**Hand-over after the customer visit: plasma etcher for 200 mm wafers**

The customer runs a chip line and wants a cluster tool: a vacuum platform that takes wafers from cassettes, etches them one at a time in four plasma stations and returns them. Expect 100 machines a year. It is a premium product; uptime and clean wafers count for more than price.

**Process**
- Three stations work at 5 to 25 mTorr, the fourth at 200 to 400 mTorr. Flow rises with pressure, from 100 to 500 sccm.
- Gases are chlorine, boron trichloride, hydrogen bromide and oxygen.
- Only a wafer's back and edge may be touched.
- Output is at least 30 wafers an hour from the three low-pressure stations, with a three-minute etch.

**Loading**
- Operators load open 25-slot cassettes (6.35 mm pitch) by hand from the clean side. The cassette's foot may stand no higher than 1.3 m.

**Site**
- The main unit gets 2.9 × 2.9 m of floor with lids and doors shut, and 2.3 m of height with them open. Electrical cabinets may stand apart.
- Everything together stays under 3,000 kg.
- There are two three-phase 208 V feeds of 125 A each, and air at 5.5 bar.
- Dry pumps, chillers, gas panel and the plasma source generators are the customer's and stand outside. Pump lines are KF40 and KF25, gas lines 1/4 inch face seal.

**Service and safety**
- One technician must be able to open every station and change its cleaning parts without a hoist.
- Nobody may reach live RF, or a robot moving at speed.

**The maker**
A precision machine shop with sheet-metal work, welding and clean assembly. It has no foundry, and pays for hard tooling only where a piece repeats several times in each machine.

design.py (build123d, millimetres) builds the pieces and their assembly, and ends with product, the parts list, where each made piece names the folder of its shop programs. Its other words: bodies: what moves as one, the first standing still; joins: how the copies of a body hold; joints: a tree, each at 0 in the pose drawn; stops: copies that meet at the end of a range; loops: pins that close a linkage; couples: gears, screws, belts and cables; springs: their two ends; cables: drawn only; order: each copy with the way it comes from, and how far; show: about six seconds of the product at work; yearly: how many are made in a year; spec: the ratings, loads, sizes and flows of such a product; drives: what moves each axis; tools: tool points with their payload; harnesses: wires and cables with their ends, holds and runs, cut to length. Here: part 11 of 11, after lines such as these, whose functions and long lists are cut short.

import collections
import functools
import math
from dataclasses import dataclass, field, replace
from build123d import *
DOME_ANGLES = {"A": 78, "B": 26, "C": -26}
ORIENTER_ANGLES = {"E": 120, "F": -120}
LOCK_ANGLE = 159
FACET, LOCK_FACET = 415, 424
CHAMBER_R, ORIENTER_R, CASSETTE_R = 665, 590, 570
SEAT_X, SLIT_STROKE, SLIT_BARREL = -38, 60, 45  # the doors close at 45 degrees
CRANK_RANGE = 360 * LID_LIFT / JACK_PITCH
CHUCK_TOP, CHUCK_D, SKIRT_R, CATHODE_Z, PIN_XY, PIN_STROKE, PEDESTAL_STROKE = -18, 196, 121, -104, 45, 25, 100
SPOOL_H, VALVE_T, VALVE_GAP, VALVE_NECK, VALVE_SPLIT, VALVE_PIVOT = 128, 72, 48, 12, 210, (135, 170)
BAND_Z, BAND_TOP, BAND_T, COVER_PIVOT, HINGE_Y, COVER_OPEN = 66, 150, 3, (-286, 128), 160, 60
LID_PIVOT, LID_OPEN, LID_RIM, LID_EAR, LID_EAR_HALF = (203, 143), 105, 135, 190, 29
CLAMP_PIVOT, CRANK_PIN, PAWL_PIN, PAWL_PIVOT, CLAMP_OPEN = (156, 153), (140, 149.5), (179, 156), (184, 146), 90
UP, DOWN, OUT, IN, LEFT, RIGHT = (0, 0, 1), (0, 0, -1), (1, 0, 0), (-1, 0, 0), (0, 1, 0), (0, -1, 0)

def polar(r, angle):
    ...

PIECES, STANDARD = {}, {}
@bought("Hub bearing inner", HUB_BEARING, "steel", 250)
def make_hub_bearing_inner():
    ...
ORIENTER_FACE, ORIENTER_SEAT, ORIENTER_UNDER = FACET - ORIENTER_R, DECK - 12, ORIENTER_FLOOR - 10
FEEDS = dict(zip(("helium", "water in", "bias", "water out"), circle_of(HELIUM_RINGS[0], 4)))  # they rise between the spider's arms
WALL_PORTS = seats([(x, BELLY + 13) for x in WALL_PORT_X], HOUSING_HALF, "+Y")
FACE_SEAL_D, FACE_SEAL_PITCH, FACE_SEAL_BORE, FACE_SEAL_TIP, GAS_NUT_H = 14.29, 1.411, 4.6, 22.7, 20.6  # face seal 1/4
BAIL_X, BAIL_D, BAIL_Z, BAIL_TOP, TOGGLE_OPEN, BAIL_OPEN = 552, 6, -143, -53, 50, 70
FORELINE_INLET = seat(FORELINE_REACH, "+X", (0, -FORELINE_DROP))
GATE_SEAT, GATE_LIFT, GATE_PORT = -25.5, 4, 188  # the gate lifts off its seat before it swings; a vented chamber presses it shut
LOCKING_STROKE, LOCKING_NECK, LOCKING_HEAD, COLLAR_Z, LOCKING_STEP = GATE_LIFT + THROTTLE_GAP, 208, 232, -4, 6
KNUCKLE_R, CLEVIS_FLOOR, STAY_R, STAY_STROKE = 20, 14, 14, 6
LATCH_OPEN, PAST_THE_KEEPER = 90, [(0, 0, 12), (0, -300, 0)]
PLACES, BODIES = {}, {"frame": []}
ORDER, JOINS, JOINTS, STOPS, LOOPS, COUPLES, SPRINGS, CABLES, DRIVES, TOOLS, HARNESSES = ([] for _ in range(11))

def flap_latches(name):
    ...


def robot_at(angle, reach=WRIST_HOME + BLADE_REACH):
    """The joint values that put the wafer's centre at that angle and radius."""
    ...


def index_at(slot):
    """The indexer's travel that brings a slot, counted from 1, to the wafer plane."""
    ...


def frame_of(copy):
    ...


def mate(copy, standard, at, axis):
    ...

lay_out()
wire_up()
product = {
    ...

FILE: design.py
    "pieces": PIECES,
    "bodies": BODIES,
    "joins": JOINS,
    "joints": JOINTS,
    "stops": STOPS,
    "loops": LOOPS,
    "couples": COUPLES,
    "springs": SPRINGS,
    "cables": CABLES,
    "drives": DRIVES,
    "tools": TOOLS,
    "order": ORDER,
    "show": [
        {"move": {**robot_at(-LOCK_ANGLE), "slit near": SLIT_STROKE, "slit C": SLIT_STROKE, "index near": index_at(11), "lock door far": 90, "spindle E": 360, "hoop F": PIN_STROKE}, "seconds": 0.6},
        {"move": {"lid crank": CRANK_RANGE}, "seconds": 0.5},
        {"move": robot_at(-LOCK_ANGLE, CASSETTE_R), "seconds": 0.5},
        {"move": robot_at(-LOCK_ANGLE), "seconds": 0.5},
        {"move": robot_at(DOME_ANGLES["C"]), "seconds": 0.7},
        {"move": robot_at(DOME_ANGLES["C"], CHAMBER_R), "seconds": 0.5},
        {"move": {"lid crank": 0}, "seconds": 0.5},
        {"move": {"pins C": -CHUCK_TOP, "locking ring C": LOCKING_STROKE, "gate C": GATE_LIFT, "lock door far": 0}, "seconds": 0.4},
        {"move": {**robot_at(DOME_ANGLES["C"]), "pins C": 0, "latch B": TOGGLE_OPEN, "bail B": TOGGLE_OPEN / 2}, "seconds": 0.3},
        {"move": {"slit near": 0, "slit C": 0, "pedestal C": PEDESTAL_STROKE, "throttle C": 45, "bail B": BAIL_OPEN}, "seconds": 0.3},
        {"move": {"cover B": COVER_OPEN, "lid clamp 1": CLAMP_OPEN, "lid clamp 2": CLAMP_OPEN, **flap_latches("main"), "driver latch": LATCH_OPEN}, "seconds": 1},
        {"move": {"lid D": LID_OPEN, "main flap": 90, "driver door": 90}, "seconds": 0.7},
        {"move": {"lid stay": STAY_STROKE}, "seconds": 0.2},
    ],
    # Supplies, what they feed, and by which harness:
    # 208 V three-phase, 120 A to each cabinet: main breaker, contactor and branch breakers (Mains, Neutral). The main cabinet feeds the rack (3 x 15 A, Rack mains),
    #   the second the bias generators (3 x 15 A, Generator mains), and each the RF generators, turbo controllers and coil drivers outside (50 A, Remote units),
    #   which come back by the Source harnesses, with the foreline valves' 4 x 0.85 A, the door heaters' 3 x 1.7 A, the exhaust fans' 3 x 0.25 A, the wall probes and the endpoint fibres, and by Match feed D.
    #   All five stop buttons go to the interlock cards (Stop circuit, Rack stop; the cabinets' by Buttons and lamps and Contactor links), and these to both
    #   contactors' safety relays (Contactor links), which also take their cabinet's other buttons and door switch (Buttons and lamps) and have 24 V of their own (Control). The cover switches, the exhaust fans' stall alarms and the wall probes' cut-outs lock out the source generators.
    #   By the status panel's relays the cover switches also cut the bias generators' RF_ON and the chuck supplies' 24 V (Cover interlocks). The octagon's lid switch locks out its generator (Source D) and its chuck supply (Match feed D).
    #   The transfer lid's switch goes to the interlock cards too (Lid interlock), which then drop the air's dump valve (0.2 A, Stop circuit) and the robot's torque.
    # Driver supply and its four stepper drives (Motors): robot 2 x 1.4 A, indexers with brakes 2 x 2 A, spindles 2 x 1 A, gates 4 x 1.7 A, pedestals with brakes 3 x 5 A.
    # 24 V, 15 V and 5 V from the two rack supplies to the card cages (the lower one's 12 A at 5 V on four cores) and the status panel. The backplanes give the bought cards 5 V, and the digital
    #   and analogue boards 24 V (15 x 0.4 A, 6 x 0.1 A), from which they make their own. By the chamber boards (Signals, Pilot valves, Air): pilot valves 32 x 0.04 A,
    #   dome fans 3 x 0.25 A, reed and vacuum switches. By the lock boards (Trunk): gauges, mapping, cassette, edge and home sensors, lasers. By the status panel
    #   (Chamber signals): valve heaters 4 x 1.7 A, chuck supplies 3 x 1.3 A, manometers, gauges and the switches of pins, pedestals and gates. Set points and readings go from the rack to the units outside (Gas panel, Pumps and generators),
    #   whose own control cables and 24 V are plugged at the interface boards and the terminal strip (Remote cables).
    # Air at 5.5 bar: dump valve and pilot manifolds to slit, lift and door cylinders, to the gates' locking rings (Locking air) and to the roughing and vent valves. Coolant, helium and process gas come through the floor (Cathode, Source, Water hose).
    "harnesses": HARNESSES,
    "spec": {
        "grams": 2600000,
        "wafer": 200, "volts": 208, "watts": 50000, "mbar": 1e-6, "bake_c": 80, "range_c": [15, 80], "bar": 5.5, "rpm": 60,
        "meets": ["Cl2", "BCl3", "HBr", "O2 plasma"],
        "hot": {f"Door heater-{k}": 80 for k in (1, 2, 3)},
        "vacuum": ["Transfer body-1", "Transfer lid-1", "Near lock body-1", "Far lock body-1", "Orienter body-1", "Orienter body-2", "Octagon body-1",
                   *[f"{piece}-{k}" for piece in ("Lower housing", "Upper housing", "Dome", "Pump box") for k in (1, 2, 3)]],
        "wetted": ["Upper housing-1", "Dome-1", "Gas nozzle-1", "Chuck puck-1", "Edge ring-1", "Pedestal-1", "Gas plate-1", "Valve gate-1", "Foreline valve-1",
                   "Lower housing-1", "Pump box-1", "Liner-1", "Octagon lid-1", "Octagon body-1", "Pump elbow-1", "Pump spool-1", "Locking ring-1"],
        "flows": [
            {"of": "nitrogen", "bar": 1, "in": frame_of("Vent valve-1").point(0, 0, 60), "out": frame_of("Isolation valve-1").point(0, 0, 100), "bore": 4},
            {"of": "nitrogen", "bar": 1, "in": frame_of("Vent valve-2").point(0, 0, 60), "out": frame_of("Isolation valve-2").point(0, 0, 100), "bore": 4},
            *[{"of": "process gas", "bar": 1, "in": frame_of(f"Gas fitting-{k}").point(0, 0, 20), "out": frame_of(f"Roughing valve-{k}").point(-40, 0, 70), "bore": 1} for k in (1, 4)],
            {"of": "water", "bar": 4, "in": frame_of("Pedestal-1").point(*FEEDS["water in"], CATHODE_Z + 2), "out": frame_of("Pedestal-1").point(*FEEDS["water out"], CATHODE_Z + 2), "bore": 4},
            {"of": "water", "bar": 4, **{end: frame_of("Lower housing-1").at(port).point(0, 0, -3) for end, port in zip(("in", "out"), WALL_PORTS)}, "bore": 5},
            {"of": "water", "bar": 4, "in": frame_of("Water coupling-1").point(0, 0, 80), "out": frame_of("Water coupling-2").point(0, 0, 80), "bore": 5},
        ],
        "mates": [
            mate("Pump spool-1", "ISO-F200 flange", (0, 0, -SPOOL_H), DOWN),
            mate("Foreline valve-1", "KF40 flange", tuple(FORELINE_INLET.position), OUT),
            mate("Transfer body-1", "slit 200 low", (*polar(FACET, ORIENTER_ANGLES["E"]), 0), (*polar(1, ORIENTER_ANGLES["E"]), 0)),
            mate("Orienter body-1", "slit 200 low", (ORIENTER_FACE, 0, 0), IN),
            mate("Chuck puck-1", "wafer chuck 200", (0, 0, CHUCK_TOP), UP),
            mate("Edge ring-1", "wafer pocket 200", (0, 0, CHUCK_TOP), UP),
            mate("Gas fitting-1", "face seal 1/4 male", (0, 0, FACE_SEAL_TIP), UP),
            ["Rack frame-1", "rack 19"],
        ],
    },
}
